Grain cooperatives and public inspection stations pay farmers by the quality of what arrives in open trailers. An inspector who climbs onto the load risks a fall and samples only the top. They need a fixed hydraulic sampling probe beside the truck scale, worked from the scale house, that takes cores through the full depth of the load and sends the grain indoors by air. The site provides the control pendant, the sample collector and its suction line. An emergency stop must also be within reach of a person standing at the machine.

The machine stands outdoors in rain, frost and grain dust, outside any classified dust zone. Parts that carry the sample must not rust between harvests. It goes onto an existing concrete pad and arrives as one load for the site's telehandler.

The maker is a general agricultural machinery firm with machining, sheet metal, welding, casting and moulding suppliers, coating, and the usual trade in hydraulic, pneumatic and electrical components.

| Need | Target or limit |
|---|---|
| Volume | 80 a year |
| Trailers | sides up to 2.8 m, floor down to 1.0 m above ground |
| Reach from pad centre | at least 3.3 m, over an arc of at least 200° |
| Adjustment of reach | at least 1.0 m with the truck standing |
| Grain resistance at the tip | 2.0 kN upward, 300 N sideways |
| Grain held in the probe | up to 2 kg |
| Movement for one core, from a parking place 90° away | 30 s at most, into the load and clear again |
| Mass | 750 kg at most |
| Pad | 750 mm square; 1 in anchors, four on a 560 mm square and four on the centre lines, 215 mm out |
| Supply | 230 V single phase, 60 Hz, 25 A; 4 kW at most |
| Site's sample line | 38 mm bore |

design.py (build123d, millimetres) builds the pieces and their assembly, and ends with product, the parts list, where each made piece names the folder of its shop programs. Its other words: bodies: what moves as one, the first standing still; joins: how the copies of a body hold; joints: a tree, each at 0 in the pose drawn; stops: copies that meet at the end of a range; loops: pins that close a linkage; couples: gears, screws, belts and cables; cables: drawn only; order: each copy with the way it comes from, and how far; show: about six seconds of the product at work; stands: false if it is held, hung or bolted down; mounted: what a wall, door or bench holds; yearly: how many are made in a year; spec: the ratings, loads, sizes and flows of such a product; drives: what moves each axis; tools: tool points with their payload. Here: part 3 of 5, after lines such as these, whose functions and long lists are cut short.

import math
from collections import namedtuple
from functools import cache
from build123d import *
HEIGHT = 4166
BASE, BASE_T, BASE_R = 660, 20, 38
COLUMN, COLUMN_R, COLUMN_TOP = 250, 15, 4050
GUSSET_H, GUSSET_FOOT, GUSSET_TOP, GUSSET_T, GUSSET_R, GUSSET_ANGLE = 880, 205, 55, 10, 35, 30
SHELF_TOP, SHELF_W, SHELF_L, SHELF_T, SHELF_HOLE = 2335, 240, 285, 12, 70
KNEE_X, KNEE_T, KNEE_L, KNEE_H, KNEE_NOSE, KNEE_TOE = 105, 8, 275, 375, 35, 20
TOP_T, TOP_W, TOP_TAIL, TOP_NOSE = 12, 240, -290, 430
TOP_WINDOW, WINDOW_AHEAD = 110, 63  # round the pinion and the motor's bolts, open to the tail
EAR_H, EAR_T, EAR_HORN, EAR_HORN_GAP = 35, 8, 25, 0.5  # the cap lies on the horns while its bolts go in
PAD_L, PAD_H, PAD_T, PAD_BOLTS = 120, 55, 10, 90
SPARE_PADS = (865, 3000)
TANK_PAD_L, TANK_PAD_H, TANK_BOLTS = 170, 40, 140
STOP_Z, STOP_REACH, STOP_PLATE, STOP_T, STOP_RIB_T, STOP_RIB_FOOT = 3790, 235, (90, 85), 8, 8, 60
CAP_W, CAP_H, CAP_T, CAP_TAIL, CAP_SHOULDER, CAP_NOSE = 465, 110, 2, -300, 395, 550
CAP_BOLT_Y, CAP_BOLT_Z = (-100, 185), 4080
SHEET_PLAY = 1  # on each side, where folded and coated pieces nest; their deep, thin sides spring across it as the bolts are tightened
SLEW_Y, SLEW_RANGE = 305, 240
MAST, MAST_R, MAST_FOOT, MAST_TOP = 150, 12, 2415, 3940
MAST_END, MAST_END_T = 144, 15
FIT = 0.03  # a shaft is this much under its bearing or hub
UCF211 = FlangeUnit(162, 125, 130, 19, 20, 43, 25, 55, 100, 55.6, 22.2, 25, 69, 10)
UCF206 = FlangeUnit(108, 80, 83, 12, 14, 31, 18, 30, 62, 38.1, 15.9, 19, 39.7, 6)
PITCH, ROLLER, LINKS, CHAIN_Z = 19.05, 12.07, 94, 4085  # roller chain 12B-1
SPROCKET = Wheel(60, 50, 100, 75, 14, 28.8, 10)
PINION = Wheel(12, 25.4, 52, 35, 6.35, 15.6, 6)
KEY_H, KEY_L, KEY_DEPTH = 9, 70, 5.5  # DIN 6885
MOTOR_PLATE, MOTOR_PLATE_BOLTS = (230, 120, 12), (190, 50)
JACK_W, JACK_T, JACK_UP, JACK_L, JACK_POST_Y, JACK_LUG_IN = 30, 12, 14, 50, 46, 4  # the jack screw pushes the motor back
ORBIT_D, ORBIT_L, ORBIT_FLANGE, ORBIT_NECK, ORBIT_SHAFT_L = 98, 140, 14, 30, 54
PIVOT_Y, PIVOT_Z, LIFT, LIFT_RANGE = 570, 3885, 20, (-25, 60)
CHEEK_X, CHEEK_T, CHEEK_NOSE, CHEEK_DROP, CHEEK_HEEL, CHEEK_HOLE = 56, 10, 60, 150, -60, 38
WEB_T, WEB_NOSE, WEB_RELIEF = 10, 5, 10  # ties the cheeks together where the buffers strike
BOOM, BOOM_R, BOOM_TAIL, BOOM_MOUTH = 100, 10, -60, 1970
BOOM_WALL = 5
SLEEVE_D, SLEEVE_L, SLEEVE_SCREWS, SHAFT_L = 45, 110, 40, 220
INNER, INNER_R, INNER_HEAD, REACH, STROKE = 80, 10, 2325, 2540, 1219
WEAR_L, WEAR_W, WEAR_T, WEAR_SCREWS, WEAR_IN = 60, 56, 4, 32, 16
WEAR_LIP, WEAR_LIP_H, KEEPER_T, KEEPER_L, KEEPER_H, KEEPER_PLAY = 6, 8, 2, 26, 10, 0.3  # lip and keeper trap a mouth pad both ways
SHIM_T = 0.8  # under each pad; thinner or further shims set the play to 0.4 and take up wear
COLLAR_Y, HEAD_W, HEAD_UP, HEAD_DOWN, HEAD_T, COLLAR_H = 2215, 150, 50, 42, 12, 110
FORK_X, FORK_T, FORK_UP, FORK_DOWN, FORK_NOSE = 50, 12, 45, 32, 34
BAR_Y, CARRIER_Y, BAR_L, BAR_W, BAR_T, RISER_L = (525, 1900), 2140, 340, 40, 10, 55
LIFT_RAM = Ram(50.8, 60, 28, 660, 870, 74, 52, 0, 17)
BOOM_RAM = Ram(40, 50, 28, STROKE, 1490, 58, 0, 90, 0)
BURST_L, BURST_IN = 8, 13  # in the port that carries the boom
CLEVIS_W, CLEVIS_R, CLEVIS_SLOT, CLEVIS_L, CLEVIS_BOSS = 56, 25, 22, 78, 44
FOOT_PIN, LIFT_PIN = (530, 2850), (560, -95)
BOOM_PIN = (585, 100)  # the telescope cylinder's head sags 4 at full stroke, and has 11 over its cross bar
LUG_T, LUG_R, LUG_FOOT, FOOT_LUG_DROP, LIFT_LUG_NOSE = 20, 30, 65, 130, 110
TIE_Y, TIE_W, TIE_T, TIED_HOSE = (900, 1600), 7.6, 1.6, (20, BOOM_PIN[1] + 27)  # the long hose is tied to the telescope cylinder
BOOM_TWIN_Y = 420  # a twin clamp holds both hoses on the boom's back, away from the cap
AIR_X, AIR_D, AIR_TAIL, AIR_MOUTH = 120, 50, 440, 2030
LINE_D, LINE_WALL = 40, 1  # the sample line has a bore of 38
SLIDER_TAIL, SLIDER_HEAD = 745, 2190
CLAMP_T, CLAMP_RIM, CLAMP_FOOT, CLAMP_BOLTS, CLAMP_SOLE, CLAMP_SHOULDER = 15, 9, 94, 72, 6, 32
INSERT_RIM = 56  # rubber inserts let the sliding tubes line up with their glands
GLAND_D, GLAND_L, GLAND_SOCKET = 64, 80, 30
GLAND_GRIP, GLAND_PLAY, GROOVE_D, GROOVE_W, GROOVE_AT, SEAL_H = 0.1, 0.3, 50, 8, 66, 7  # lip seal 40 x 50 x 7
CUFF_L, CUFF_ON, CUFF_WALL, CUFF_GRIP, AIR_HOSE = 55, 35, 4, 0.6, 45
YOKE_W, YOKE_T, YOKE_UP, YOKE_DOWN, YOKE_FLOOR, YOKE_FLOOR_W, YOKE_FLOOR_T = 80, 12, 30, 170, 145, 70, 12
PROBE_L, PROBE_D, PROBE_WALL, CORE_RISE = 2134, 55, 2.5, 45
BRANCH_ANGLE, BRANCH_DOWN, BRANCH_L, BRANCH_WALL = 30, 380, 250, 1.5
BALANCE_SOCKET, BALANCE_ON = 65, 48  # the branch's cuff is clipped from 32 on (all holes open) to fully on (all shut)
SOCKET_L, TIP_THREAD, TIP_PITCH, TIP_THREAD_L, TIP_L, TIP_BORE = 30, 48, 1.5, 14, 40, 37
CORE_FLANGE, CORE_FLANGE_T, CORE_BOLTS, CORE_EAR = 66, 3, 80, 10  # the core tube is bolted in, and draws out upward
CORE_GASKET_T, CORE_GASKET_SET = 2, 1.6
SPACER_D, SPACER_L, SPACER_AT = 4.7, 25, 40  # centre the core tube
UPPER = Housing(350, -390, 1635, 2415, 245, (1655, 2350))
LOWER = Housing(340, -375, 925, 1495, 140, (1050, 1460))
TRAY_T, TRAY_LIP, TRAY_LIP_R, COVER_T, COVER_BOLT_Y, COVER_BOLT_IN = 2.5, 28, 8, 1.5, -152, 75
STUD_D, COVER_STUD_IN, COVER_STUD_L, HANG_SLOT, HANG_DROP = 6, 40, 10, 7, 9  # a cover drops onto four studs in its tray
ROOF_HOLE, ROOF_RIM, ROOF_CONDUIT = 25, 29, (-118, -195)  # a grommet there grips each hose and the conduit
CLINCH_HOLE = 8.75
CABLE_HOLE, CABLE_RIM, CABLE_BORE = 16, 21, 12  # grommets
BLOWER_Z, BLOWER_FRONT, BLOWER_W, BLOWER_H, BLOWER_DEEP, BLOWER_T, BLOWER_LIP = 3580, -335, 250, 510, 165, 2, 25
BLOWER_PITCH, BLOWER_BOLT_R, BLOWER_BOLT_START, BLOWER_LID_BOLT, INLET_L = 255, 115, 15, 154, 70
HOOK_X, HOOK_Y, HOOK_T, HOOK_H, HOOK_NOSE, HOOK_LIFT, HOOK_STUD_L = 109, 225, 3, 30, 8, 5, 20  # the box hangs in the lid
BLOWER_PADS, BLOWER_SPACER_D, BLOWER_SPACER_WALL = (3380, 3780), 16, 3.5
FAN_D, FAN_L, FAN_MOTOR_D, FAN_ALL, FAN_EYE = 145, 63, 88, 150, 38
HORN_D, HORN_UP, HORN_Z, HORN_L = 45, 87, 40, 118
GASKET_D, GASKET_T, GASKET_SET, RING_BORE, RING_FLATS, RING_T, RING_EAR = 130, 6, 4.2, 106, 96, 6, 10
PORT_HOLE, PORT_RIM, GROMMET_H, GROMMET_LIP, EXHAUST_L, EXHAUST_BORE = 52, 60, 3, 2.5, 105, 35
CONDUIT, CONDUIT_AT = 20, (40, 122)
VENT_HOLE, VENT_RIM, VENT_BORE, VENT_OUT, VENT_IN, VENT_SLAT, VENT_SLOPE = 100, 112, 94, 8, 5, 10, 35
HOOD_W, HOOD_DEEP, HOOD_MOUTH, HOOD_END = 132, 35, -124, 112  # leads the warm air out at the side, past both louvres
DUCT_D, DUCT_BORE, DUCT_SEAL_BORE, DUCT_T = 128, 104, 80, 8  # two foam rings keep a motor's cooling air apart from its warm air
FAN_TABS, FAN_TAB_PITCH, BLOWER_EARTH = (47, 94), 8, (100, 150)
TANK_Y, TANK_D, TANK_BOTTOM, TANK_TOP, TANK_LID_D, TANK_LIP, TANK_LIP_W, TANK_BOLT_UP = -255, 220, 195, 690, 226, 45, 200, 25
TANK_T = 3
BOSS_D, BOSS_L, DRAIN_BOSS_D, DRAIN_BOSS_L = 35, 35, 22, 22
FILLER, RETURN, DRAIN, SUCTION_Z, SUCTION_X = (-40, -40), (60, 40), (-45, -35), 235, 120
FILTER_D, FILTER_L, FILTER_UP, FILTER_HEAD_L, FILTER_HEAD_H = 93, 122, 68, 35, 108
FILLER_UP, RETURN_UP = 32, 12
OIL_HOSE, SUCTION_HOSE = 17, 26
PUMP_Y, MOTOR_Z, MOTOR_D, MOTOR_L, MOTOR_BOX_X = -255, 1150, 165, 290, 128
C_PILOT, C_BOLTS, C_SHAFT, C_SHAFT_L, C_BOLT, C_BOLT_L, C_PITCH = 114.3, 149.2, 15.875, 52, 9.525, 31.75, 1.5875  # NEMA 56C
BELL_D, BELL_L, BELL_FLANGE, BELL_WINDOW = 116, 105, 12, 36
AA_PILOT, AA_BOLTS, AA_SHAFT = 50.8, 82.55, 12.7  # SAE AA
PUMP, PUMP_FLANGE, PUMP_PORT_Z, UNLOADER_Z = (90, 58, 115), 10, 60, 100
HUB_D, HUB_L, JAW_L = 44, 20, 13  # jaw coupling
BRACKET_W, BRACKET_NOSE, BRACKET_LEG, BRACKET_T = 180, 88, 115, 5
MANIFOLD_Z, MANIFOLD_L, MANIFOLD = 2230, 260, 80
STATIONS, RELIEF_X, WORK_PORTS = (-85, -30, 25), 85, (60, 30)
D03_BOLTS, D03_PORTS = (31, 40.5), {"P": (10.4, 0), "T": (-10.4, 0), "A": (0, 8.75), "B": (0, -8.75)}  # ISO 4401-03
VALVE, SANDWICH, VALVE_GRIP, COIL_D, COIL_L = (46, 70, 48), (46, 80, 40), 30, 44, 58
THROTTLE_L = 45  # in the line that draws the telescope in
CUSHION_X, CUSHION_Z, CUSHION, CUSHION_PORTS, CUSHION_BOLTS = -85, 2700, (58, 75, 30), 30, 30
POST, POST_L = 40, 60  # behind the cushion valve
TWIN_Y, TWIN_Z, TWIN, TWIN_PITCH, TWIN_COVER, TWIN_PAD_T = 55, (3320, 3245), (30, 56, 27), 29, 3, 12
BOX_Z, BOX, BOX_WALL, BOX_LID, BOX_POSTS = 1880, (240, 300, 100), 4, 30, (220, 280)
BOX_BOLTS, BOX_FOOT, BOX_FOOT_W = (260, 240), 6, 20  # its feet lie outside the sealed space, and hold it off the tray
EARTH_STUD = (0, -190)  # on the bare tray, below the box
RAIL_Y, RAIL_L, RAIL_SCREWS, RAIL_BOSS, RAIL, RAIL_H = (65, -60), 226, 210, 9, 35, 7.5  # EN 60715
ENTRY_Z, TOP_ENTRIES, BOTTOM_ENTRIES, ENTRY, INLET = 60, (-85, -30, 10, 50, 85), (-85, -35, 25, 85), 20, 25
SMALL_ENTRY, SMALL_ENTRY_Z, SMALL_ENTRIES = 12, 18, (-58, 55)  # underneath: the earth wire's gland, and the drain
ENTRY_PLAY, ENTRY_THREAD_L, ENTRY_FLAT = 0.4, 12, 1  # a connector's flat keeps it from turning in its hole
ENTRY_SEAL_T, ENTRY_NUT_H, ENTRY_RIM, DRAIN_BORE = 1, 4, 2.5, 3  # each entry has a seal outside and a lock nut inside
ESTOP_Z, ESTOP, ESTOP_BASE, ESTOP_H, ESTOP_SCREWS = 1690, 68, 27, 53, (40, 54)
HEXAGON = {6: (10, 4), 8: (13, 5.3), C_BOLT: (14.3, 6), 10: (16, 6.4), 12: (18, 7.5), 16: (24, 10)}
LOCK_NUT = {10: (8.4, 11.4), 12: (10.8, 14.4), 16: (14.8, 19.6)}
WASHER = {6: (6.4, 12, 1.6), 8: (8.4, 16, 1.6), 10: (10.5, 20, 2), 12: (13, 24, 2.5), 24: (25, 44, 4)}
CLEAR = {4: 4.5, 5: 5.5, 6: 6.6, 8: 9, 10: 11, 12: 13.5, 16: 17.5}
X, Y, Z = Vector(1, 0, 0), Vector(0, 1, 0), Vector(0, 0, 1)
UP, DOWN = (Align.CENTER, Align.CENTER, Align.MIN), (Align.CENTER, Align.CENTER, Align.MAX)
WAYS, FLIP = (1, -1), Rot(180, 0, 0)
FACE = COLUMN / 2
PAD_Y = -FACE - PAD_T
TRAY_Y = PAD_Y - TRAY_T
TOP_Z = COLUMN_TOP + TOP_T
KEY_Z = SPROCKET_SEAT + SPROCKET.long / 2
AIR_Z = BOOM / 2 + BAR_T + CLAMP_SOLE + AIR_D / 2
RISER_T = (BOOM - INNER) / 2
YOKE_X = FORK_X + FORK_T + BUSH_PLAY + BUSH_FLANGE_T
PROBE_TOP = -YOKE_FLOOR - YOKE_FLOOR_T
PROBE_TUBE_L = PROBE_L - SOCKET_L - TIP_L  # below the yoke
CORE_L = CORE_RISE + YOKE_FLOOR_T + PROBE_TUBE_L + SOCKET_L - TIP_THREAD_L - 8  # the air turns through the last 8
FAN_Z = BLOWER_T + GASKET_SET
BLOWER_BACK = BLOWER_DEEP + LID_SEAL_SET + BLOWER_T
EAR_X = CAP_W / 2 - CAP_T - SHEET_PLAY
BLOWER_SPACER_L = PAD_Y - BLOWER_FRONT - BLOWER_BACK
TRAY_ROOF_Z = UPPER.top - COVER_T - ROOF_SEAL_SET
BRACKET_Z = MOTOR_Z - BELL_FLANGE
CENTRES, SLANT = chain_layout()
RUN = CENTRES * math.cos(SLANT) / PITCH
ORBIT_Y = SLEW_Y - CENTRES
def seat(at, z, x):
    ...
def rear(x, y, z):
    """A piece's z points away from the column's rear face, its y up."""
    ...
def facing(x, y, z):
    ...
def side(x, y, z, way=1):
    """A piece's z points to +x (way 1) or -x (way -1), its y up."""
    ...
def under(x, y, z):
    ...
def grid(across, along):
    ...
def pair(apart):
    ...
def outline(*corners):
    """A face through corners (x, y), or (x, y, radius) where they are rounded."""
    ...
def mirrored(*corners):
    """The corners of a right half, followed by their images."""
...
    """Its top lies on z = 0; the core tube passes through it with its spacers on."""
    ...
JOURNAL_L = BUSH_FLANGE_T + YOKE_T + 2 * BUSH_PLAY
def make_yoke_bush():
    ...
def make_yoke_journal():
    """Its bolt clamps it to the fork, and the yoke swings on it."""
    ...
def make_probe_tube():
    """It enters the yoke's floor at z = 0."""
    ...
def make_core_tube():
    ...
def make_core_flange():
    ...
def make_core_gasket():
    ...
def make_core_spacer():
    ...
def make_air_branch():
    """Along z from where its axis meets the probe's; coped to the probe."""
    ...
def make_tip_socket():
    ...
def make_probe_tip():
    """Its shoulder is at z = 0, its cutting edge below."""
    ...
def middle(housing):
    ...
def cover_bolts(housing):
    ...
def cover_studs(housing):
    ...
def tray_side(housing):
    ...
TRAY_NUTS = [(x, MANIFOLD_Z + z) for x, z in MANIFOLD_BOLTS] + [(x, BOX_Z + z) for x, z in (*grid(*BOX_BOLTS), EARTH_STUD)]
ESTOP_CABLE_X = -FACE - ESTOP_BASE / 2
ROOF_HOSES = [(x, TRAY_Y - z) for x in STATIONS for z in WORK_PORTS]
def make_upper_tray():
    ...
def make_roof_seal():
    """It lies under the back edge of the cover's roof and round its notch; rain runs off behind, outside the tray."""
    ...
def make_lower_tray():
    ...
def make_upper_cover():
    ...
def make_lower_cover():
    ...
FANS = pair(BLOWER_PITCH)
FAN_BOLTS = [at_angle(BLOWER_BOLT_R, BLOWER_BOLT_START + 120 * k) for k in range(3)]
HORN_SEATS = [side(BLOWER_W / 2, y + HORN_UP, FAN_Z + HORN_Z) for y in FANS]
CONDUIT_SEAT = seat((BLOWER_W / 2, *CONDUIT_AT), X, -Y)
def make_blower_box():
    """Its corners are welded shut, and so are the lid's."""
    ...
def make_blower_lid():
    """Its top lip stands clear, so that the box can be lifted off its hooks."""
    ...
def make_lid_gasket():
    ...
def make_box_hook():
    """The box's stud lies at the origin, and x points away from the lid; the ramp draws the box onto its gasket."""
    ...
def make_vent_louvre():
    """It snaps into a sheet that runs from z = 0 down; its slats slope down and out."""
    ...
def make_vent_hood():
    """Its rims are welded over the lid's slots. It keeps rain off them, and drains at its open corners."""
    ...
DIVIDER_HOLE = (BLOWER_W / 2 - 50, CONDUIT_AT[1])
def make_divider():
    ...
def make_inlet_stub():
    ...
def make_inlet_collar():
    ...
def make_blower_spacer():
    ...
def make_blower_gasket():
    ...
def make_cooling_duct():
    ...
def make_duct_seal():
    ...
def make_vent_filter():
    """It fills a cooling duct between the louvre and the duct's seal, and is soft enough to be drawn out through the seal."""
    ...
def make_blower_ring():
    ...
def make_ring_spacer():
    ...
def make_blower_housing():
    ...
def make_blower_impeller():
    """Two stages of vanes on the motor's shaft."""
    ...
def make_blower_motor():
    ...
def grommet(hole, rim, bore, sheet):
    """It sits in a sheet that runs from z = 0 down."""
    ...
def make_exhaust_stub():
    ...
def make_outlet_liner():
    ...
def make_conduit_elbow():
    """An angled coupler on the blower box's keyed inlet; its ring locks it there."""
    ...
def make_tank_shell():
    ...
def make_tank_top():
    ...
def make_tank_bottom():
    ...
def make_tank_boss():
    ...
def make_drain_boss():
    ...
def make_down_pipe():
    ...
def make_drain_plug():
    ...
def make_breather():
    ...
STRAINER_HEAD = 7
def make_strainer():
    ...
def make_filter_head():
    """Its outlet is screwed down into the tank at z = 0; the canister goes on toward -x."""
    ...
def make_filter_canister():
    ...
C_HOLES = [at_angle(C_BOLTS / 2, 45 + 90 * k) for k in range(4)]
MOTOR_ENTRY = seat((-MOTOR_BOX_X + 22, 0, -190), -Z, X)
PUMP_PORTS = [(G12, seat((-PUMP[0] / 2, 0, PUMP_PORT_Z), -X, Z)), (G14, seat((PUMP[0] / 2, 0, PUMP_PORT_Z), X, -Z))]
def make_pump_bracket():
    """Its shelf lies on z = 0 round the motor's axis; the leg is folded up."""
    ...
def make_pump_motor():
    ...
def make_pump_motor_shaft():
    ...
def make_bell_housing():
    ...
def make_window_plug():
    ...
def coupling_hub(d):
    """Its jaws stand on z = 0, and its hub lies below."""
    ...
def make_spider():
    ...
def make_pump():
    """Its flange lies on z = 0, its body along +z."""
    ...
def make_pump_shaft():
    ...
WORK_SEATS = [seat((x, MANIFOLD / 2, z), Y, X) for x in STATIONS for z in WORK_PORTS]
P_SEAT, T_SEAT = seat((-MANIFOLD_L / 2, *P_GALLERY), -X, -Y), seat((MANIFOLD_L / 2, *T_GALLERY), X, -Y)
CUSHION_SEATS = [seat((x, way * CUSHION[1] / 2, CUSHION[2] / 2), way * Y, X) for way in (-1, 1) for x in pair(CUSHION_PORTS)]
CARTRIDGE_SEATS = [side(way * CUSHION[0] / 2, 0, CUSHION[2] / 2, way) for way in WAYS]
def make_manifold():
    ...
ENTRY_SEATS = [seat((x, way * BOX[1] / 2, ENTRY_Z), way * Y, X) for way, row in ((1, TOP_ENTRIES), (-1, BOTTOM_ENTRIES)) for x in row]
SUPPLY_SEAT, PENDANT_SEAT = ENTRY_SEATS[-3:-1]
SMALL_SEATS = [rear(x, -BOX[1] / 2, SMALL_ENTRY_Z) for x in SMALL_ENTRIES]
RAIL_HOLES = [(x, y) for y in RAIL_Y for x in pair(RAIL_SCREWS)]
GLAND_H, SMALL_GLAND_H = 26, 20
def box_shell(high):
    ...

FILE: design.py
def make_control_box():
    with BuildPart() as box:
        add(box_shell(BOX[2]))
        with Locations(*RAIL_HOLES):
            Cylinder(6, RAIL_BOSS + BOX_WALL, align=UP)
        with Locations(*[(*at, RAIL_BOSS + BOX_WALL) for at in RAIL_HOLES], *[(*at, BOX[2]) for at in grid(*BOX_POSTS)]):
            Hole(5 / 2, 11)  # M5 inserts
        for d, places in ((ENTRY, [*ENTRY_SEATS[:-3], ENTRY_SEATS[-1]]), (SMALL_ENTRY, SMALL_SEATS)):
            with Locations(*places):
                Hole((d + ENTRY_PLAY) / 2, 2 * BOX_WALL)
        for d, place in ((INLET, SUPPLY_SEAT), (ENTRY, PENDANT_SEAT)):
            with Locations(place):
                add(keyed_hole(d), mode=Mode.SUBTRACT)
        with BuildSketch():  # feet
            with Locations(*[(x - math.copysign(BOX_FOOT_W / 2, x), y) for x, y in grid(*BOX_BOLTS)]):
                SlotCenterToCenter(BOX_FOOT_W, BOX_FOOT_W)
            with Locations(*grid(*BOX_BOLTS)):
                Circle(CLEAR[6] / 2, mode=Mode.SUBTRACT)
        extrude(amount=-BOX_FOOT)
    return box.part


def make_control_lid():
    with BuildPart() as lid:
        add(box_shell(BOX_LID))
        with GridLocations(*BOX_POSTS, 2, 2):
            Hole(CLEAR[5] / 2)
    return lid.part


def make_rail():
    with BuildPart() as rail:
        with BuildSketch(Plane.YZ):
            add(outline(*mirrored((13.5, 0), (13.5, RAIL_H - 1), (RAIL / 2, RAIL_H - 1), (RAIL / 2, RAIL_H), (12.5, RAIL_H), (12.5, 1))))
        extrude(amount=RAIL_L / 2, both=True)
        with GridLocations(RAIL_SCREWS, 0, 2, 1):
            Hole(CLEAR[5] / 2)
    return rail.part


TERMINAL_Z = 22


def pole(device, k):
    return (k + 0.5 - device.poles / 2) * device.wide / device.poles


def rail_device(device):
    """Switchgear that hooks behind the lips of a rail whose face is z = 0, with screw terminals above and below."""
    shoulder = min(device.deep - 8, 50)
    with BuildPart() as body:
        with BuildSketch(Plane.YZ):
            add(outline(*mirrored((RAIL / 2, 0), (RAIL / 2, -1), (RAIL / 2 - 0.8, -1), (RAIL / 2 + 0.5, -4), (device.high / 2, -4),
                                  (device.high / 2, shoulder), (device.high / 2 - 14, shoulder), (device.high / 2 - 14, device.deep))))
        extrude(amount=device.wide / 2, both=True)
        for k in range(device.poles):
            with Locations(*[facing(pole(device, k), y, TERMINAL_Z) for y in pair(device.high)]):
                Hole(2.5, 10)  # wire entry
            with Locations(*[(pole(device, k), y, shoulder) for y in pair(device.high - 14)]):
                Hole(2.5, 5)  # clamp screw
    return body.part


def make_ring_terminal():
    with BuildPart() as lug:
        add(round_tube(12, 2.8, 1))
        with Locations((9, 0)):
            Box(8, 5, 1, align=UP)
        with Locations(side(10, 0, 3)):
            add(round_tube(6, 1.4, 10))
    return lug.part


def make_cable_gland():
    with BuildPart() as gland:
        add(turned((0, -ENTRY_THREAD_L), (ENTRY / 2, -ENTRY_THREAD_L), (ENTRY / 2, 0), (10.5, 0), (10.5, GLAND_H - 2), (9, GLAND_H), (0, GLAND_H)))
        add(hexagon(24, 6))
        add(hexagon(24, 12, 9))
        Hole(6.5)
    return gland.part


def make_earth_gland():
    with BuildPart() as gland:
        add(turned((0, -ENTRY_THREAD_L), (SMALL_ENTRY / 2, -ENTRY_THREAD_L), (SMALL_ENTRY / 2, 0), (7, 0), (7, SMALL_GLAND_H - 2),
                   (5.5, SMALL_GLAND_H), (0, SMALL_GLAND_H)))
        add(hexagon(16, 4))
        add(hexagon(16, 9, 7))
        Hole(1.6)
    return gland.part


def make_box_drain():
    """Water on the box's floor runs in through its cross hole, and out at the sides of its head."""
    with BuildPart() as drain:
        Cylinder(SMALL_ENTRY / 2, ENTRY_THREAD_L, align=DOWN)
        add(hexagon(17, 9))
        with Locations((0, 0, 6)):
            Cylinder(DRAIN_BORE, ENTRY_THREAD_L + 6, align=DOWN, mode=Mode.SUBTRACT)
        with Locations(*[facing(0, 0, z) for z in (4, -ENTRY_SEAL_T - BOX_WALL - DRAIN_BORE / 4)]):
            Hole(DRAIN_BORE / 2)
    return drain.part


@cache
def entry_seal(d):
    return round_tube(d + 2 * ENTRY_RIM, ENTRY_RIM, ENTRY_SEAL_T)


@cache
def entry_nut(d):
    with BuildPart() as nut:
        add(hexagon(d + 2 * ENTRY_RIM, ENTRY_NUT_H))
        Hole(d / 2)
    return nut.part


def make_drain_nut():
    with BuildPart() as nut:
        add(entry_nut(SMALL_ENTRY))
        Box(DRAIN_BORE, 2 * SMALL_ENTRY, DRAIN_BORE, mode=Mode.SUBTRACT)  # lets the water by
    return nut.part


@cache
def connector(pins, thread):
    """A panel connector with a keyed shell."""
    with BuildPart() as shell:
        Cylinder(thread / 2, ENTRY_THREAD_L, align=DOWN)
        split(bisect_by=Plane.YZ.offset(thread / 2 - ENTRY_FLAT), keep=Keep.BOTTOM)
        add(turned((0, 0), (15, 0), (15, 26), (13, 26), (13, 10), (0, 10)))
        add(hexagon(32, 6))
        with Locations((0, 13, 10)):
            Box(3, 4, 16, align=UP)  # key
        with Locations((0, 0, 10)):
            with PolarLocations(8, pins):
                Cylinder(1.5 if pins < 5 else 0.8, 12, align=UP)
    return shell.part


ESTOP_ENTRY = seat((ESTOP / 2, 0, ESTOP_BASE / 2), X, Y)


def make_stop_button_base():
    with BuildPart() as base:
        with BuildSketch():
            RectangleRounded(ESTOP, ESTOP, 5)
        extrude(amount=ESTOP_BASE)
        with BuildSketch(Plane.XY.offset(2.5)):
            RectangleRounded(ESTOP - 5, ESTOP - 5, 2.5)
        extrude(amount=ESTOP_BASE, mode=Mode.SUBTRACT)
        with Locations(*ESTOP_HOLES):
            Hole(CLEAR[4] / 2)
        with Locations(ESTOP_ENTRY):
            Hole(ENTRY / 2, 4)
    return base.part


def make_stop_button_lid():
    with BuildPart() as lid:
        with BuildSketch(Plane.XY.offset(ESTOP_BASE)):
            RectangleRounded(ESTOP, ESTOP, 5)
        extrude(amount=ESTOP_H - ESTOP_BASE)
        fillet(lid.edges().group_by(Axis.Z)[-1], 2)
        with Locations((0, 0, ESTOP_BASE)):
            Box(30, 40, 18, align=DOWN)  # contact block
    return lid.part


def make_stop_button_head():
    return turned((0, ESTOP_H), (15, ESTOP_H), (15, ESTOP_H + 11), (9, ESTOP_H + 11), (9, ESTOP_H + 20), (20, ESTOP_H + 20), (20, ESTOP_H + 31),
                  (13, ESTOP_H + 38), (0, ESTOP_H + 39))


# ======== Fasteners: the face that bears on the work is z = 0

@cache
def bolt(d, length):
    flats, high = HEXAGON[d]
    with BuildPart() as screw:
        add(hexagon(flats, high))
        add(turned((0, 0), (flats, 0), (flats, high - 0.29 * flats), (flats / 2, high), (0, high)), mode=Mode.INTERSECT)
        add(turned((0, -length), (d / 2 - 0.6, -length), (d / 2, 0.6 - length), (d / 2, 0), (0, 0)))
    return screw.part


@cache
def socket_screw(d, length, head="cap"):
    top, flats, crown = {"cap": (d, d - 1, [(0.75 * d + 0.5, 0), (0.75 * d + 0.5, d)]),
                         "button": (0.55 * d, 2 * d / 3, [(0.875 * d, 0), (0.875 * d, 0.5), (0.7 * d, 0.35 * d), (0.42 * d, 0.55 * d)]),
                         "set": (0, d / 2, [])}[head]
    with BuildPart() as screw:
        add(turned((0, -length), (d / 2 - 0.5, -length), (d / 2, 0.5 - length), (d / 2, 0), *crown, (0, top)))
        add(hexagon(flats, 0.4 * d, top - 0.4 * d), mode=Mode.SUBTRACT)
    return screw.part


@cache
def lock_nut(d):
    flats, (high, whole) = HEXAGON[d][0], LOCK_NUT[d]
    with BuildPart() as nut:
        add(hexagon(flats, high))
        with Locations((0, 0, high)):
            Cone(0.47 * flats, 0.4 * flats, whole - high, align=UP)
        Hole(d / 2)
    return nut.part


@cache
def jam_nut(d):
    with BuildPart() as nut:
        add(hexagon(HEXAGON[d][0], d / 2))
        Hole(d / 2)
    return nut.part


@cache
def washer(d):
    bore, outside, t = WASHER[d]
    return round_tube(outside, (outside - bore) / 2, t)


@cache
def clinch_stud(length):
    """Its head lies flush in the sheet's far face, at z = 0."""
    return turned((0, 0), (STUD_D / 2, 0), (STUD_D / 2, length - 0.6), (STUD_D / 2 - 0.6, length), (0, length))


@cache
def clinch_nut():
    return turned((3, -0.9), (CLINCH_HOLE / 2, -0.9), (CLINCH_HOLE / 2, 0), (5.5, 0), (5.5, 4), (3, 4))  # M6


# ======== Where the pieces stand

def upright(at, along, t):
    """A plate that stands on edge, centred on its thickness, with its x along that way and its y up."""
    return seat(at, along.cross(Z), along) * Pos(0, 0, -t / 2)


def on(place, points, z=0):
    return [place * Pos(x, y, z) for x, y in points]


def lifted(places, z):
    return [place * Pos(0, 0, z) for place in places]


def normal(place):
    return place.z_axis.direction


# ---- Column
GUSSET_WAYS = [Vector(i * math.cos(math.radians(GUSSET_ANGLE)), j * math.sin(math.radians(GUSSET_ANGLE))) for i, j in grid(2, 2)]
GUSSETS = [upright(Vector(x, y, BASE_T) + way * COLUMN_R, way, GUSSET_T) for (x, y), way in zip(grid(*[COLUMN - 2 * COLUMN_R] * 2), GUSSET_WAYS)]
KNEES = [upright((way * (KNEE_X + KNEE_T / 2), FACE, SHELF_TOP - SHELF_T), Y, KNEE_T) for way in WAYS]
CAP_EARS = [upright((way * (EAR_X - EAR_T / 2), 0, TOP_Z), Y, EAR_T) for way in WAYS]
CAP_WASHERS = [side(way * CAP_W / 2, y, CAP_BOLT_Z, way) for way in WAYS for y in CAP_BOLT_Y]
PADS = [rear(0, -FACE, z) for z in (*SPARE_PADS, *LOWER.pads, *UPPER.pads, *BLOWER_PADS)]
TANK_PAD_Z = (TANK_BOTTOM - TANK_BOLT_UP, TANK_TOP + TANK_BOLT_UP)
STOPS = [stop_seat(way) for way in WAYS]
STOP_RIBS = [seat((way * FACE, 0, STOP_Z + z), way * Z, way * X) * Pos(0, 0, -STOP_RIB_T / 2) for way in WAYS
             for z in pair(STOP_PLATE[1] - 3 * STOP_RIB_T)]

# ---- Mast and slew drive
MAST_AT = Pos(0, SLEW_Y) * Rot(0, 0, 45)
MAST_BEARINGS = [Pos(0, SLEW_Y, SHELF_TOP), under(0, SLEW_Y, COLUMN_TOP)]
MAST_GRUBS = [place * grub * Pos(0, 0, 8) for place in MAST_BEARINGS for grub in grub_seats(UCF211)]
MAST_BOLTS = [Pos(x, SLEW_Y + y, z) for z in (SHELF_TOP + UCF211.flange, TOP_Z) for x, y in grid(UCF211.bolts, UCF211.bolts)]
MAST_NUTS = [place * under(0, 0, -UCF211.flange - TOP_T) for place in MAST_BOLTS]
CHAIN_AT = seat((0, SLEW_Y, CHAIN_Z), Z, -Y)
SPROCKET_AT = CHAIN_AT * Rot(0, 0, 90 - math.degrees(SLANT))
STUB_AT = Pos(0, 0, MAST_TOP - CHAIN_Z) * SPROCKET_AT
KEY_AT = STUB_AT * side(SPROCKET.bore / 2 - KEY_DEPTH, 0, KEY_Z)
SPROCKET_SCREW = SPROCKET_AT * side(SPROCKET.bore / 2 - KEY_DEPTH + KEY_H + 20, 0, SPROCKET.long / 2)

ORBIT_AT = Pos(0, ORBIT_Y, COLUMN_TOP - MOTOR_PLATE[2])
ORBIT_SHAFT = ORBIT_AT * Rot(0, 0, -math.degrees(SLANT) - (math.ceil(RUN) - RUN) * 360 / PINION.teeth)
PINION_AT = ORBIT_SHAFT * Pos(0, 0, CHAIN_Z - ORBIT_AT.position.Z) * FLIP
PINION_SCREW = PINION_AT * side(PINION.key_top - 0.2 + 10, 0, PINION.long / 2)
ORBIT_BOLTS = on(ORBIT_AT, SAE_A_HOLES, MOTOR_PLATE[2])
ORBIT_NUTS = [place * under(0, 0, -MOTOR_PLATE[2] - ORBIT_FLANGE) * Rot(0, 0, turn) for place, turn in zip(ORBIT_BOLTS, (45, 15, 45, 15))]
JACK_POST = facing(0, ORBIT_Y + JACK_POST_Y, TOP_Z + JACK_UP)
JACK_LUG = facing(0, ORBIT_Y + WINDOW_AHEAD + JACK_LUG_IN, TOP_Z + JACK_UP)
PLATE_WASHERS = on(ORBIT_AT, grid(*MOTOR_PLATE_BOLTS), MOTOR_PLATE[2] + TOP_T)
CHEEKS = [upright((way * (CHEEK_X + CHEEK_T / 2), PIVOT_Y, PIVOT_Z), Y, CHEEK_T) for way in WAYS]

# ---- Boom
BOOM_AT = Pos(0, PIVOT_Y, PIVOT_Z) * Rot(LIFT, 0, 0)
OUT, ABOVE = BOOM_AT.y_axis.direction, normal(BOOM_AT)
BOOM_BEARINGS = [side(way * (CHEEK_X + CHEEK_T), PIVOT_Y, PIVOT_Z, way) for way in WAYS]
BOOM_GRUBS = [place * grub * Pos(0, 0, 6) for place in BOOM_BEARINGS for grub in grub_seats(UCF206)]
BOOM_BOLTS = [bolt_at for place in BOOM_BEARINGS for bolt_at in on(place, grid(UCF206.bolts, UCF206.bolts), UCF206.flange)]
SLEEVE_AT = BOOM_AT * side(0, 0, 0)
SLEEVE_GRUBS = [SLEEVE_AT * side(-(UCF206.bore - FIT) / 2 - 8, 0, z, -1) for z in pair(SLEEVE_SCREWS)]
BARS = [BOOM_AT * Pos(0, y, BOOM / 2) for y in BAR_Y] + [BOOM_AT * Pos(0, CARRIER_Y, INNER / 2 + RISER_T)]
TAIL_SHIMS = [BOOM_AT * place for place in wear_seats(TAIL_Y, INNER)]
TAIL_PADS = lifted(TAIL_SHIMS, SHIM_T)
MOUTH_FACES = [BOOM_AT * place for place in wear_seats(MOUTH_Y, BOOM)]
MOUTH_SHIMS = lifted(MOUTH_FACES, -BOOM_WALL - SHIM_T)
KEEPERS = [place * under(0, 0, KEEPER_T) for place in MOUTH_FACES]
MOUTH_SCREWS = [screw for place in MOUTH_FACES for screw in on(place, WEAR_HOLES, KEEPER_T)]
FORK_EARS = [BOOM_AT * upright((way * (FORK_X + FORK_T / 2), REACH, 0), Y, FORK_T) for way in WAYS]

# ---- Cylinders
BUSHED_LUGS = [upright((0, *FOOT_PIN), Y, LUG_T), BOOM_AT * upright((0, *LIFT_PIN), Y, LUG_T)]
ROD_PIN = (BOOM_AT * Pos(0, *LIFT_PIN)).position
LIFT_LINE = ROD_PIN - Vector(0, *FOOT_PIN)
LIFT_BARREL = seat((0, *FOOT_PIN), LIFT_LINE, X)
LIFT_OUT = LIFT_LINE.length - LIFT_RAM.closed
LIFT_ROD = LIFT_BARREL * Pos(0, 0, LIFT_OUT)
BOOM_BARREL = BOOM_AT * facing(0, *BOOM_PIN)
ROD_LUG_Y = BOOM_PIN[0] + BOOM_RAM.closed
PINS = [side(CLEVIS_W / 2, *FOOT_PIN), *[BOOM_AT * side(CLEVIS_W / 2, *at) for at in (LIFT_PIN, BOOM_PIN, (ROD_LUG_Y, BOOM_PIN[1]))]]
LIFT_ELBOWS = [LIFT_BARREL * port for port in ram_ports(LIFT_RAM)]
BOOM_ELBOWS = [BOOM_BARREL * port for port in ram_ports(BOOM_RAM)]
BOOM_TWIN = BOOM_AT * Pos(0, BOOM_TWIN_Y, BOOM / 2 + TWIN_PAD_T) * Rot(0, 0, 90)

# ---- Air tubes: clean air on +x, sample on -x
AIR_TUBES = [BOOM_AT * facing(way * AIR_X, AIR_TAIL, AIR_Z) for way in WAYS]
GLANDS = lifted(AIR_TUBES, AIR_MOUTH - GLAND_SOCKET - AIR_TAIL)
SLIDERS = lifted(AIR_TUBES, SLIDER_TAIL - AIR_TAIL)
AIR_CLAMPS = [BOOM_AT * rear(way * AIR_X, y + CLAMP_T / 2, AIR_Z) for way in WAYS for y in BAR_Y]
SLIDER_CLAMPS = [BOOM_AT * rear(way * AIR_X, CARRIER_Y + CLAMP_T / 2, AIR_Z) for way in WAYS]
CLAMP_SCREWS = [screw for bar in BARS for screw in on(bar * FLIP, CLAMP_HOLES)]

# ---- Probe
PROBE_AT = Pos((BOOM_AT * Pos(0, REACH)).position)
YOKE_SIDES = [PROBE_AT * upright((way * (YOKE_X + YOKE_T / 2), 0, 0), -way * Y, YOKE_T) for way in WAYS]
BUSHES = [PROBE_AT * side(way * YOKE_X, 0, 0, way) for way in WAYS]
JOURNALS = lifted(BUSHES, FORK_X + FORK_T - YOKE_X)
CORE_AT = PROBE_AT * Pos(0, 0, CORE_RISE - YOKE_FLOOR - CORE_L)
CORE_FLANGE_AT = PROBE_AT * Pos(0, 0, CORE_GASKET_SET - YOKE_FLOOR)
CORE_SPACERS = [CORE_AT * Rot(0, 0, 120 * k) * Pos((LINE_D + SPACER_D) / 2, 0, SPACER_AT) for k in range(3)]
BRANCH_AT = PROBE_AT * Pos(0, 0, -BRANCH_DOWN) * Rot(-BRANCH_ANGLE, 0, 0)
TIP_AT = PROBE_AT * Pos(0, 0, PROBE_TOP - PROBE_TUBE_L - SOCKET_L)

# ---- Blower box
BLOWER_AT = facing(0, BLOWER_FRONT, BLOWER_Z)
BLOWERS = on(BLOWER_AT, [(0, y) for y in FANS], FAN_Z)
INLETS = [BLOWER_AT * under(0, y, 0) for y in FANS]
BLOWER_BOLTS = [BLOWER_AT * under(x, y + centre, 0) for centre in FANS for x, y in FAN_BOLTS]
RING_SPACERS = [place * under(0, 0, -BLOWER_T) for place in BLOWER_BOLTS]
HORNS = [BLOWER_AT * place for place in HORN_SEATS]
CONDUIT_ELBOW = BLOWER_AT * CONDUIT_SEAT
DIVIDER_AT = BLOWER_AT * rear(0, BLOWER_T / 2, 0)
BLOWER_LID_AT = BLOWER_AT * under(0, 0, BLOWER_BACK)
VENT_SEATS = on(BLOWER_AT, [(0, y) for y in FANS], BLOWER_BACK)
DUCTS = on(BLOWER_LID_AT, [(0, y) for y in FANS], BLOWER_T)
HOOKS = [upright((BLOWER_AT * Pos(way * HOOK_X, HOOK_Y, BLOWER_LID_BOLT)).position, -Y, HOOK_T) for way in WAYS]
HOOK_STUDS = [BLOWER_AT * side(way * BLOWER_W / 2, HOOK_Y, BLOWER_LID_BOLT, -way) for way in WAYS]
BLOWER_LUG = DIVIDER_AT * Pos(*BLOWER_EARTH) * under(0, 0, 0)
BLOWER_SPACERS = [rear(x, PAD_Y, z) for z in BLOWER_PADS for x in pair(PAD_BOLTS)]
LID_BOLTS = [BLOWER_AT * side(way * (BLOWER_W / 2 + SHEET_PLAY + BLOWER_T), y, BLOWER_LID_BOLT, way) for way in WAYS for y in FANS]

# ---- Hose cuffs: both sliding tubes, the probe's core, the blower; the probe's branch; and the tail of the clean air tube
CUFFS = [*lifted(SLIDERS, SLIDER_HEAD - SLIDER_TAIL), CORE_AT * Pos(0, 0, CORE_L), HORNS[1] * Pos(0, 0, EXHAUST_L)]
BALANCE_CUFF = BRANCH_AT * Pos(0, 0, BRANCH_L - BALANCE_ON + BALANCE_SOCKET)
TAIL_CUFF = AIR_TUBES[0] * Rot(0, 180, 0)
CLIP_DOWN = 22
CUFF_CLIPS = [*lifted(CUFFS, -CLIP_DOWN), BALANCE_CUFF * Pos(0, 0, CUFF_ON - CLIP_DOWN - BALANCE_SOCKET)]

# ---- Reservoir
TANK_BOSSES = [*[Pos(x, TANK_Y + y, TANK_TOP + up - BOSS_L) for (x, y), up in ((FILLER, FILLER_UP), (RETURN, RETURN_UP))],
               seat((SUCTION_X - BOSS_L, TANK_Y, SUCTION_Z), X, Z)]
BREATHER_AT, FILTER_AT, STRAINER_AT = lifted(TANK_BOSSES, BOSS_L)
DRAIN_AT = under(DRAIN[0], TANK_Y + DRAIN[1], TANK_BOTTOM + TANK_T)
FILTER_ELBOW = FILTER_AT * Pos(0, 0, FILTER_HEAD_H) * Rot(0, 0, 25)
TANK_ELBOW = STRAINER_AT * Pos(0, 0, STRAINER_HEAD)
TANK_SCREWS = [rear(x, PAD_Y - TANK_T, z) for z in TANK_PAD_Z for x in pair(TANK_BOLTS)]

# ---- Enclosures
TRAY_BOLTS = [rear(x, TRAY_Y, z) for z in (LOWER.pads[1], *UPPER.pads) for x in pair(PAD_BOLTS)]
COVER_BOLTS = [side(way * tray_side(housing), COVER_BOLT_Y, middle(housing) + z, way) for housing in (LOWER, UPPER) for way in WAYS
               for z in cover_bolts(housing)]
COVER_NUTS = [place * under(0, 0, -TRAY_T - SHEET_PLAY - COVER_T) for place in COVER_BOLTS]
COVER_STUDS = [side(way * tray_side(housing), COVER_BOLT_Y, middle(housing) + z, -way) for housing in (LOWER, UPPER) for way in WAYS
               for z in cover_studs(housing)]

# ---- Pump set
PUMP_SET = under(0, PUMP_Y, MOTOR_Z)
BRACKET_BOLTS = [rear(x, TRAY_Y - BRACKET_T, LOWER.pads[0]) for x in pair(PAD_BOLTS)]
MOTOR_BOLTS = on(PUMP_SET, C_HOLES, BELL_FLANGE + BRACKET_T)
MOTOR_HUB = PUMP_SET * Pos(0, 0, C_SHAFT_L)
PUMP_HUB = MOTOR_HUB * Pos(0, 0, JAW_L) * Rot(0, 0, 60) * FLIP
HUB_SCREWS = [place * side(5 * d / 8 + 10, 0, -HUB_L / 2) for place, d in ((MOTOR_HUB, C_SHAFT), (PUMP_HUB, AA_SHAFT))]
PUMP_AT = PUMP_SET * Pos(0, 0, BELL_L)
PUMP_BOLTS = on(PUMP_AT, [(0, y) for y in pair(AA_BOLTS)], PUMP_FLANGE)
PUMP_INLET, PUMP_OUTLET = [PUMP_AT * place for _, place in PUMP_PORTS]

# ---- Valves: slew, telescope and lift, from -x to +x
MANIFOLD_AT = rear(0, TRAY_Y, MANIFOLD_Z)
RELIEF_AT = MANIFOLD_AT * Pos(RELIEF_X, 0, MANIFOLD)
SANDWICHES = on(MANIFOLD_AT, [(x, 0) for x in STATIONS], MANIFOLD)
UPPER_SANDWICHES = lifted(SANDWICHES, SANDWICH[2])
VALVES = lifted(UPPER_SANDWICHES, SANDWICH[2])
COILS = [place * seat((0, way * VALVE[1] / 2, VALVE[2] / 2), way * Y, X) for place in VALVES for way in WAYS]
VALVE_SCREWS = [screw for place in VALVES for screw in on(place, grid(*D03_BOLTS), VALVE_GRIP)]
THROTTLE_AT = MANIFOLD_AT * WORK_SEATS[3]
WORK_ENDS = [MANIFOLD_AT * place * Pos(0, 0, THROTTLE_L if k == 3 else 0) for k, place in enumerate(WORK_SEATS)]
CUSHION_AT = rear(CUSHION_X, -FACE - POST, CUSHION_Z)
CUSHION_ENDS = [CUSHION_AT * place for place in CUSHION_SEATS]
CARTRIDGES = [CUSHION_AT * place for place in CARTRIDGE_SEATS]
TWINS = [*[side(FACE + TWIN_PAD_T, TWIN_Y, z) for z in TWIN_Z], BOOM_TWIN]
ORBIT_ELBOWS = [ORBIT_AT * place for place in ORBIT_PORT_SEATS]
MANIFOLD_ELBOWS = [MANIFOLD_AT * P_SEAT, MANIFOLD_AT * T_SEAT]
STRAIGHT_ENDS = [*WORK_ENDS, *CUSHION_ENDS]
ELBOW_ENDS = [*MANIFOLD_ELBOWS, *ORBIT_ELBOWS, *LIFT_ELBOWS, *BOOM_ELBOWS]

# ---- Controls
BOX_AT = rear(0, TRAY_Y - BOX_FOOT, BOX_Z)
BOX_WASHERS = on(BOX_AT, grid(*BOX_BOLTS))
RAILS = on(BOX_AT, [(0, y) for y in RAIL_Y], BOX_WALL + RAIL_BOSS)
EARTH_LUGS = [BOX_AT * Pos(*EARTH_STUD, -BOX_FOOT) * Rot(0, 0, 180), BLOWER_LUG]
BLOWER_ENTRY, *VALVE_ENTRIES, STOP_ENTRY, SUPPLY_ENTRY, PENDANT_ENTRY, PUMP_ENTRY, EARTH_ENTRY, DRAIN_ENTRY = lifted(
    [BOX_AT * place for place in (*ENTRY_SEATS, *SMALL_SEATS)], ENTRY_SEAL_T)
M20_ENTRIES = [BLOWER_ENTRY, *VALVE_ENTRIES, STOP_ENTRY, PENDANT_ENTRY, PUMP_ENTRY]
WITHIN = under(0, 0, -ENTRY_SEAL_T - BOX_WALL)
CABLE_GLANDS = [*VALVE_ENTRIES, STOP_ENTRY, ESTOP_AT * ESTOP_ENTRY]
CONDUIT_ENDS = [BLOWER_ENTRY, PUMP_ENTRY, PUMP_SET * MOTOR_ENTRY]
GROMMETS = [rear(ESTOP_CABLE_X, TRAY_Y, ESTOP_Z), DIVIDER_AT * Pos(*DIVIDER_HOLE, BLOWER_T)]


def on_rail(device):
    return RAILS[device.rail] * Pos(device.x, 0, RAIL_H)


if __name__ == "__main__":
    assembly = Compound(children=[
        Location() * make_base_plate(),  # Base plate-1
        Pos(0, 0, BASE_T) * make_column(),  # Column-1
        *[place * make_gusset() for place in GUSSETS],  # Gusset
        *[place * make_knee() for place in KNEES],  # Knee
        Pos(0, SLEW_Y, SHELF_TOP - SHELF_T) * make_shelf(),  # Shelf-1
        Pos(0, 0, COLUMN_TOP) * make_top_plate(),  # Top plate-1
        *[place * make_cap_ear() for place in CAP_EARS],  # Cap ear
        *[place * make_pad() for place in PADS],  # Pad
        *[rear(0, -FACE, z) * make_tank_pad() for z in TANK_PAD_Z],  # Tank pad
        *[place * make_clamp_pad() for place in lifted(TWINS, -TWIN_PAD_T)],  # Clamp pad
        rear(CUSHION_X, -FACE, CUSHION_Z) * make_valve_post(),  # Valve post-1
        *[place * make_stop_rib() for place in STOP_RIBS],  # Stop rib
        *[place * make_stop_plate() for place in STOPS],  # Stop plate
        *[place * make_buffer() for place in lifted(STOPS, STOP_T)],  # Buffer
        *[place * FLIP * lock_nut(12) for place in STOPS],  # Buffer nut
        under(0, 0, HEIGHT) * make_cap(),  # Cap-1
        *[place * washer(8) for place in CAP_WASHERS],  # Cap washer
        *[place * bolt(8, 12) for place in lifted(CAP_WASHERS, WASHER[8][2])],  # Cap bolt

        MAST_AT * Pos(0, 0, MAST_FOOT + MAST_END_T) * make_mast_tube(),  # Mast tube-1
        *[MAST_AT * Pos(0, 0, z) * make_mast_end() for z in (MAST_FOOT, MAST_TOP - MAST_END_T)],  # Mast end
        under(0, SLEW_Y, MAST_FOOT) * make_lower_stub(),  # Lower stub-1
        STUB_AT * make_upper_stub(),  # Upper stub-1
        *[place * make_cheek() for place in CHEEKS],  # Cheek
        Pos(0, SLEW_Y, STOP_Z - WEB_T / 2) * make_cheek_web(),  # Cheek web-1
        BUSHED_LUGS[0] * make_foot_lug(),  # Foot lug-1
        *[place * bearing_housing(UCF211) for place in MAST_BEARINGS],  # Mast bearing housing
        *[place * bearing_outer_ring(UCF211) for place in MAST_BEARINGS],  # Mast bearing outer ring
        *[place * bearing_inner_ring(UCF211) for place in MAST_BEARINGS],  # Mast bearing inner ring
        *[place * socket_screw(10, 8, "set") for place in MAST_GRUBS],  # Mast bearing grub screw
        *[place * bolt(16, 55) for place in MAST_BOLTS],  # Mast bearing bolt
        *[place * lock_nut(16) for place in MAST_NUTS],  # Mast bearing nut
        KEY_AT * make_key(),  # Key-1
        SPROCKET_AT * make_sprocket(),  # Sprocket-1
        SPROCKET_SCREW * socket_screw(10, 20, "set"),  # Sprocket set screw-1
        PINION_AT * make_pinion(),  # Pinion-1
        PINION_SCREW * socket_screw(6, 10, "set"),  # Pinion set screw-1
        CHAIN_AT * make_chain(),  # Chain-1
        ORBIT_AT * make_motor_plate(),  # Motor plate-1
        JACK_POST * make_jack_post(),  # Jack post-1
        JACK_LUG * make_jack_lug(),  # Jack lug-1
        JACK_POST * Pos(0, 0, JACK_T + JACK_L) * bolt(10, JACK_L),  # Jack screw-1
        JACK_LUG * Pos(0, 0, JACK_T) * jam_nut(10),  # Jack nut-1
        ORBIT_AT * make_slew_motor_case(),  # Slew motor case-1
        ORBIT_SHAFT * make_slew_motor_shaft(),  # Slew motor shaft-1
        *[place * bolt(10, 40) for place in ORBIT_BOLTS],  # Slew motor bolt
        *[place * lock_nut(10) for place in ORBIT_NUTS],  # Slew motor nut
        *[place * washer(10) for place in PLATE_WASHERS],  # Motor plate washer
        *[place * bolt(10, 25) for place in lifted(PLATE_WASHERS, WASHER[10][2])],  # Motor plate bolt

        BOOM_AT * make_outer_boom(),  # Outer boom-1
        SLEEVE_AT * make_pivot_sleeve(),  # Pivot sleeve-1
        SLEEVE_AT * make_pivot_shaft(),  # Pivot shaft-1
        *[place * socket_screw(6, 8, "set") for place in SLEEVE_GRUBS],  # Sleeve set screw
        *[place * bearing_housing(UCF206) for place in BOOM_BEARINGS],  # Boom bearing housing
        *[place * bearing_outer_ring(UCF206) for place in BOOM_BEARINGS],  # Boom bearing outer ring
        *[place * bearing_inner_ring(UCF206) for place in BOOM_BEARINGS],  # Boom bearing inner ring
        *[place * socket_screw(6, 6, "set") for place in BOOM_GRUBS],  # Boom bearing grub screw
        *[place * bolt(10, 25) for place in BOOM_BOLTS],  # Boom bearing bolt
        BOOM_AT * under(0, 0, -BOOM / 2) * make_boom_doubler(),  # Boom doubler-1
        BUSHED_LUGS[1] * make_lift_lug(),  # Lift lug-1
        *[place * make_lug_bush() for place in BUSHED_LUGS],  # Lug bush
        BOOM_AT * upright((0, *BOOM_PIN), Y, LUG_T) * make_base_lug(),  # Base lug-1
        *[place * make_cross_bar() for place in BARS],  # Cross bar
        *[place * make_pad_shim() for place in MOUTH_SHIMS],  # Pad shim
        *[place * make_mouth_pad() for place in lifted(MOUTH_SHIMS, -WEAR_T)],  # Mouth pad
        *[place * make_pad_keeper() for place in KEEPERS],  # Pad keeper
        *[place * socket_screw(5, 10, "button") for place in MOUTH_SCREWS],  # Mouth pad screw
        BOOM_AT * make_inner_boom(),  # Inner boom-1
        *[place * make_tail_pad() for place in TAIL_PADS],  # Tail pad
        *[place * make_tail_shim() for place in TAIL_SHIMS],  # Tail shim
        BOOM_AT * BUMPER_SEAT * make_swing_buffer(),  # Swing buffer-1
        BOOM_AT * upright((0, ROD_LUG_Y, BOOM_PIN[1]), Y, LUG_T) * make_rod_lug(),  # Rod lug-1
        BOOM_AT * Pos(0, CARRIER_Y, INNER / 2) * make_riser(),  # Riser-1
        BOOM_AT * facing(0, COLLAR_Y, 0) * make_boom_collar(),  # Boom collar-1
        BOOM_AT * facing(0, INNER_HEAD, 0) * make_head_plate(),  # Head plate-1
        *[place * make_fork_ear() for place in FORK_EARS],  # Fork ear

        LIFT_BARREL * ram_barrel(LIFT_RAM),  # Lift cylinder barrel-1
        LIFT_BARREL * ram_rod_seal(LIFT_RAM),  # Lift cylinder rod seal-1
        LIFT_ELBOWS[0] * Pos(0, 0, -BURST_IN) * make_burst_valve(),  # Burst valve-1
        LIFT_ROD * ram_rod(LIFT_RAM),  # Lift cylinder rod-1
        LIFT_ROD * ram_piston(LIFT_RAM),  # Lift cylinder piston-1
        LIFT_ROD * ram_piston_seal(LIFT_RAM),  # Lift cylinder piston seal-1
        LIFT_ROD * ram_clevis(LIFT_RAM),  # Lift cylinder clevis-1
        BOOM_BARREL * ram_barrel(BOOM_RAM),  # Boom cylinder barrel-1
        BOOM_BARREL * ram_rod_seal(BOOM_RAM),  # Boom cylinder rod seal-1
        BOOM_BARREL * ram_rod(BOOM_RAM),  # Boom cylinder rod-1
        BOOM_BARREL * ram_piston(BOOM_RAM),  # Boom cylinder piston-1
        BOOM_BARREL * ram_piston_seal(BOOM_RAM),  # Boom cylinder piston seal-1
        BOOM_BARREL * ram_clevis(BOOM_RAM),  # Boom cylinder clevis-1
        *[BOOM_AT * rear(0, y, BOOM_PIN[1]) * make_hose_tie() for y in TIE_Y],  # Hose tie
        *[place * make_cylinder_pin() for place in PINS],  # Cylinder pin
        *[place * washer(24) for place in lifted(PINS, -CLEVIS_W - WASHER[24][2])],  # Pin washer
        *[place * make_split_pin() for place in lifted(PINS, COTTER_Z)],  # Split pin

        *[place * make_air_tube() for place in AIR_TUBES],  # Air tube
        *[place * make_tube_gland() for place in GLANDS],  # Tube gland
        *[place * make_gland_seal() for place in lifted(GLANDS, GROOVE_AT)],  # Gland seal
        *[place * hose_clip(GLAND_D) for place in lifted(GLANDS, 3)],  # Gland clip
        *[place * make_sliding_tube() for place in SLIDERS],  # Sliding tube
        *[place * make_tail_scraper() for place in SLIDERS],  # Tail scraper
        *[place * make_air_tube_clamp() for place in (*AIR_CLAMPS, *SLIDER_CLAMPS)],  # Air tube clamp
        *[place * grommet(AIR_D, INSERT_RIM, LINE_D - CUFF_GRIP, CLAMP_T) for place in lifted(SLIDER_CLAMPS, CLAMP_T)],  # Clamp insert
        *[place * bolt(6, 35) for place in CLAMP_SCREWS],  # Clamp bolt
        *[place * hose_cuff(LINE_D) for place in CUFFS],  # Hose cuff
        BALANCE_CUFF * hose_cuff(LINE_D, BALANCE_SOCKET),  # Balance cuff-1
        *[place * hose_clip(LINE_D + 2 * CUFF_WALL) for place in CUFF_CLIPS],  # Cuff clip
        TAIL_CUFF * hose_cuff(AIR_D),  # Tail cuff-1
        TAIL_CUFF * Pos(0, 0, -CLIP_DOWN) * hose_clip(AIR_D + 2 * CUFF_WALL),  # Tail cuff clip-1

        *[place * make_yoke_side() for place in YOKE_SIDES],  # Yoke side
        PROBE_AT * under(0, 0, -YOKE_FLOOR) * make_yoke_floor(),  # Yoke floor-1
        *[place * make_yoke_bush() for place in BUSHES],  # Yoke bush
        *[place * make_yoke_journal() for place in JOURNALS],  # Yoke journal
        *[place * washer(12) for place in lifted(JOURNALS, JOURNAL_L)],  # Yoke washer
        *[place * bolt(12, 40) for place in lifted(JOURNALS, JOURNAL_L + WASHER[12][2])],  # Yoke bolt
        *[place * under(0, 0, -FORK_T) * jam_nut(12) for place in JOURNALS],  # Yoke nut
        PROBE_AT * Pos(0, 0, PROBE_TOP) * make_probe_tube(),  # Probe tube-1
        CORE_AT * make_core_tube(),  # Core tube-1
        *[place * make_core_spacer() for place in CORE_SPACERS],  # Core spacer
        CORE_FLANGE_AT * make_core_flange(),  # Core flange-1
        PROBE_AT * Pos(0, 0, -YOKE_FLOOR) * make_core_gasket(),  # Core gasket-1
        *[place * bolt(6, 16) for place in on(CORE_FLANGE_AT, CORE_HOLES, CORE_FLANGE_T)],  # Core bolt
        BRANCH_AT * make_air_branch(),  # Air branch-1
        TIP_AT * make_tip_socket(),  # Tip socket-1

        TIP_AT * make_probe_tip(),  # Probe tip-1

        BLOWER_AT * make_blower_box(),  # Blower box-1
        DIVIDER_AT * make_divider(),  # Divider-1
        *[place * make_inlet_stub() for place in INLETS],  # Inlet stub
        *[place * make_inlet_collar() for place in INLETS],  # Inlet collar
        *[place * clinch_stud(HOOK_STUD_L) for place in HOOK_STUDS],  # Hook stud
        *[place * make_blower_gasket() for place in lifted(BLOWERS, -GASKET_SET)],  # Blower gasket
        *[place * make_blower_housing() for place in BLOWERS],  # Blower housing
        *[place * make_blower_impeller() for place in BLOWERS],  # Blower impeller
        *[place * make_blower_motor() for place in BLOWERS],  # Blower motor
        *[place * make_blower_ring() for place in lifted(BLOWERS, FAN_L)],  # Blower ring
        *[place * make_ring_spacer() for place in RING_SPACERS],  # Ring spacer
        *[place * bolt(6, 80) for place in BLOWER_BOLTS],  # Blower bolt
        *[place * grommet(PORT_HOLE, PORT_RIM, HORN_D, BLOWER_T) for place in HORNS],  # Port grommet
        HORNS[0] * make_outlet_liner(),  # Outlet liner-1
        HORNS[1] * make_exhaust_stub(),  # Exhaust stub-1
        CONDUIT_ELBOW * connector(3, ENTRY),  # Blower inlet-1
        CONDUIT_ELBOW * make_conduit_elbow(),  # Conduit elbow-1
        CONDUIT_ELBOW * under(0, 0, -BLOWER_T) * entry_nut(ENTRY),  # Conduit nut-1
        BLOWER_LUG * under(0, 0, -BLOWER_T) * clinch_nut(),  # Divider nut-1
        GROMMETS[1] * grommet(CABLE_HOLE, CABLE_RIM, CABLE_BORE, BLOWER_T),  # Divider grommet-1
        BLOWER_LID_AT * make_blower_lid(),  # Blower lid-1
        BLOWER_LID_AT * Pos(0, 0, BLOWER_T) * make_lid_gasket(),  # Lid gasket-1
        *[place * make_box_hook() for place in HOOKS],  # Box hook
        *[place * make_vent_louvre() for place in VENT_SEATS],  # Vent louvre
        BLOWER_LID_AT * Pos(0, 0, -HOOD_DEEP) * make_vent_hood(),  # Vent hood-1
        *[place * make_cooling_duct() for place in DUCTS],  # Cooling duct
        *[place * make_duct_seal() for place in lifted(DUCTS, DUCT_T)],  # Duct seal
        *[place * make_vent_filter() for place in lifted(DUCTS, VENT_IN - BLOWER_T)],  # Vent filter
        *[place * make_blower_spacer() for place in BLOWER_SPACERS],  # Blower spacer
        *[place * bolt(8, 40) for place in lifted(BLOWER_SPACERS, BLOWER_SPACER_L + BLOWER_T)],  # Spacer bolt
        *[place * under(0, 0, -2 * BLOWER_T - SHEET_PLAY) * clinch_nut() for place in LID_BOLTS],  # Blower box nut
        *[place * bolt(6, 12) for place in LID_BOLTS],  # Blower box bolt

        Pos(0, TANK_Y, TANK_BOTTOM) * make_tank_shell(),  # Tank shell-1
        Pos(0, TANK_Y, TANK_TOP) * make_tank_top(),  # Tank top-1
        under(0, TANK_Y, TANK_BOTTOM) * make_tank_bottom(),  # Tank bottom-1
        *[place * make_tank_boss() for place in TANK_BOSSES],  # Tank boss
        TANK_BOSSES[1] * FLIP * make_down_pipe(),  # Down pipe-1
        DRAIN_AT * make_drain_boss(),  # Drain boss-1
        DRAIN_AT * Pos(0, 0, DRAIN_BOSS_L) * make_drain_plug(),  # Drain plug-1
        BREATHER_AT * make_breather(),  # Breather-1
        STRAINER_AT * make_strainer(),  # Strainer-1
        FILTER_AT * make_filter_head(),  # Filter head-1
        FILTER_AT * side(-FILTER_HEAD_L, 0, FILTER_UP, -1) * make_filter_canister(),  # Filter canister-1
        *[place * bolt(8, 12) for place in TANK_SCREWS],  # Tank bolt

        rear(0, PAD_Y, middle(LOWER)) * make_lower_tray(),  # Lower tray-1
        rear(0, PAD_Y, middle(UPPER)) * make_upper_tray(),  # Upper tray-1
        *[facing(x, PAD_Y, z) * clinch_nut() for x, z in TRAY_NUTS],  # Tray nut
        *[place * bolt(8, 12) for place in TRAY_BOLTS],  # Tray bolt
        GROMMETS[0] * grommet(CABLE_HOLE, CABLE_RIM, CABLE_BORE, TRAY_T),  # Tray grommet-1
        Pos(0, 0, TRAY_ROOF_Z) * make_roof_seal(),  # Roof seal-1
        *[Pos(x, y, TRAY_ROOF_Z) * grommet(ROOF_HOLE, ROOF_RIM, OIL_HOSE - CUFF_GRIP, TRAY_T) for x, y in ROOF_HOSES],  # Hose grommet
        Pos(*ROOF_CONDUIT, TRAY_ROOF_Z) * grommet(ROOF_HOLE, ROOF_RIM, CONDUIT - CUFF_GRIP, TRAY_T),  # Conduit grommet-1
        facing(0, LOWER.front, middle(LOWER)) * make_lower_cover(),  # Lower cover-1
        facing(0, UPPER.front, middle(UPPER)) * make_upper_cover(),  # Upper cover-1
        *[place * clinch_stud(COVER_STUD_L) for place in COVER_STUDS],  # Cover stud
        *[place * clinch_nut() for place in COVER_NUTS],  # Cover nut
        *[place * bolt(6, 12) for place in COVER_BOLTS],  # Cover bolt

        under(0, PUMP_Y, BRACKET_Z) * make_pump_bracket(),  # Pump bracket-1
        *[place * bolt(8, 16) for place in BRACKET_BOLTS],  # Bracket bolt
        PUMP_SET * make_pump_motor(),  # Pump motor-1
        PUMP_SET * make_pump_motor_shaft(),  # Pump motor shaft-1
        PUMP_SET * make_bell_housing(),  # Bell housing-1
        PUMP_SET * side(BELL_D / 2, 0, C_SHAFT_L) * make_window_plug(),  # Window plug-1
        *[place * bolt(C_BOLT, C_BOLT_L) for place in MOTOR_BOLTS],  # Pump motor bolt
        MOTOR_HUB * coupling_hub(C_SHAFT),  # Motor hub-1
        MOTOR_HUB * make_spider(),  # Spider-1
        PUMP_HUB * coupling_hub(AA_SHAFT),  # Pump hub-1
        *[place * socket_screw(3, 10, "set") for place in HUB_SCREWS],  # Hub set screw
        PUMP_AT * make_pump(),  # Pump-1
        PUMP_AT * Rot(0, 0, 60) * make_pump_shaft(),  # Pump shaft-1
        *[place * bolt(8, 20) for place in PUMP_BOLTS],  # Pump bolt

        MANIFOLD_AT * make_manifold(),  # Manifold-1
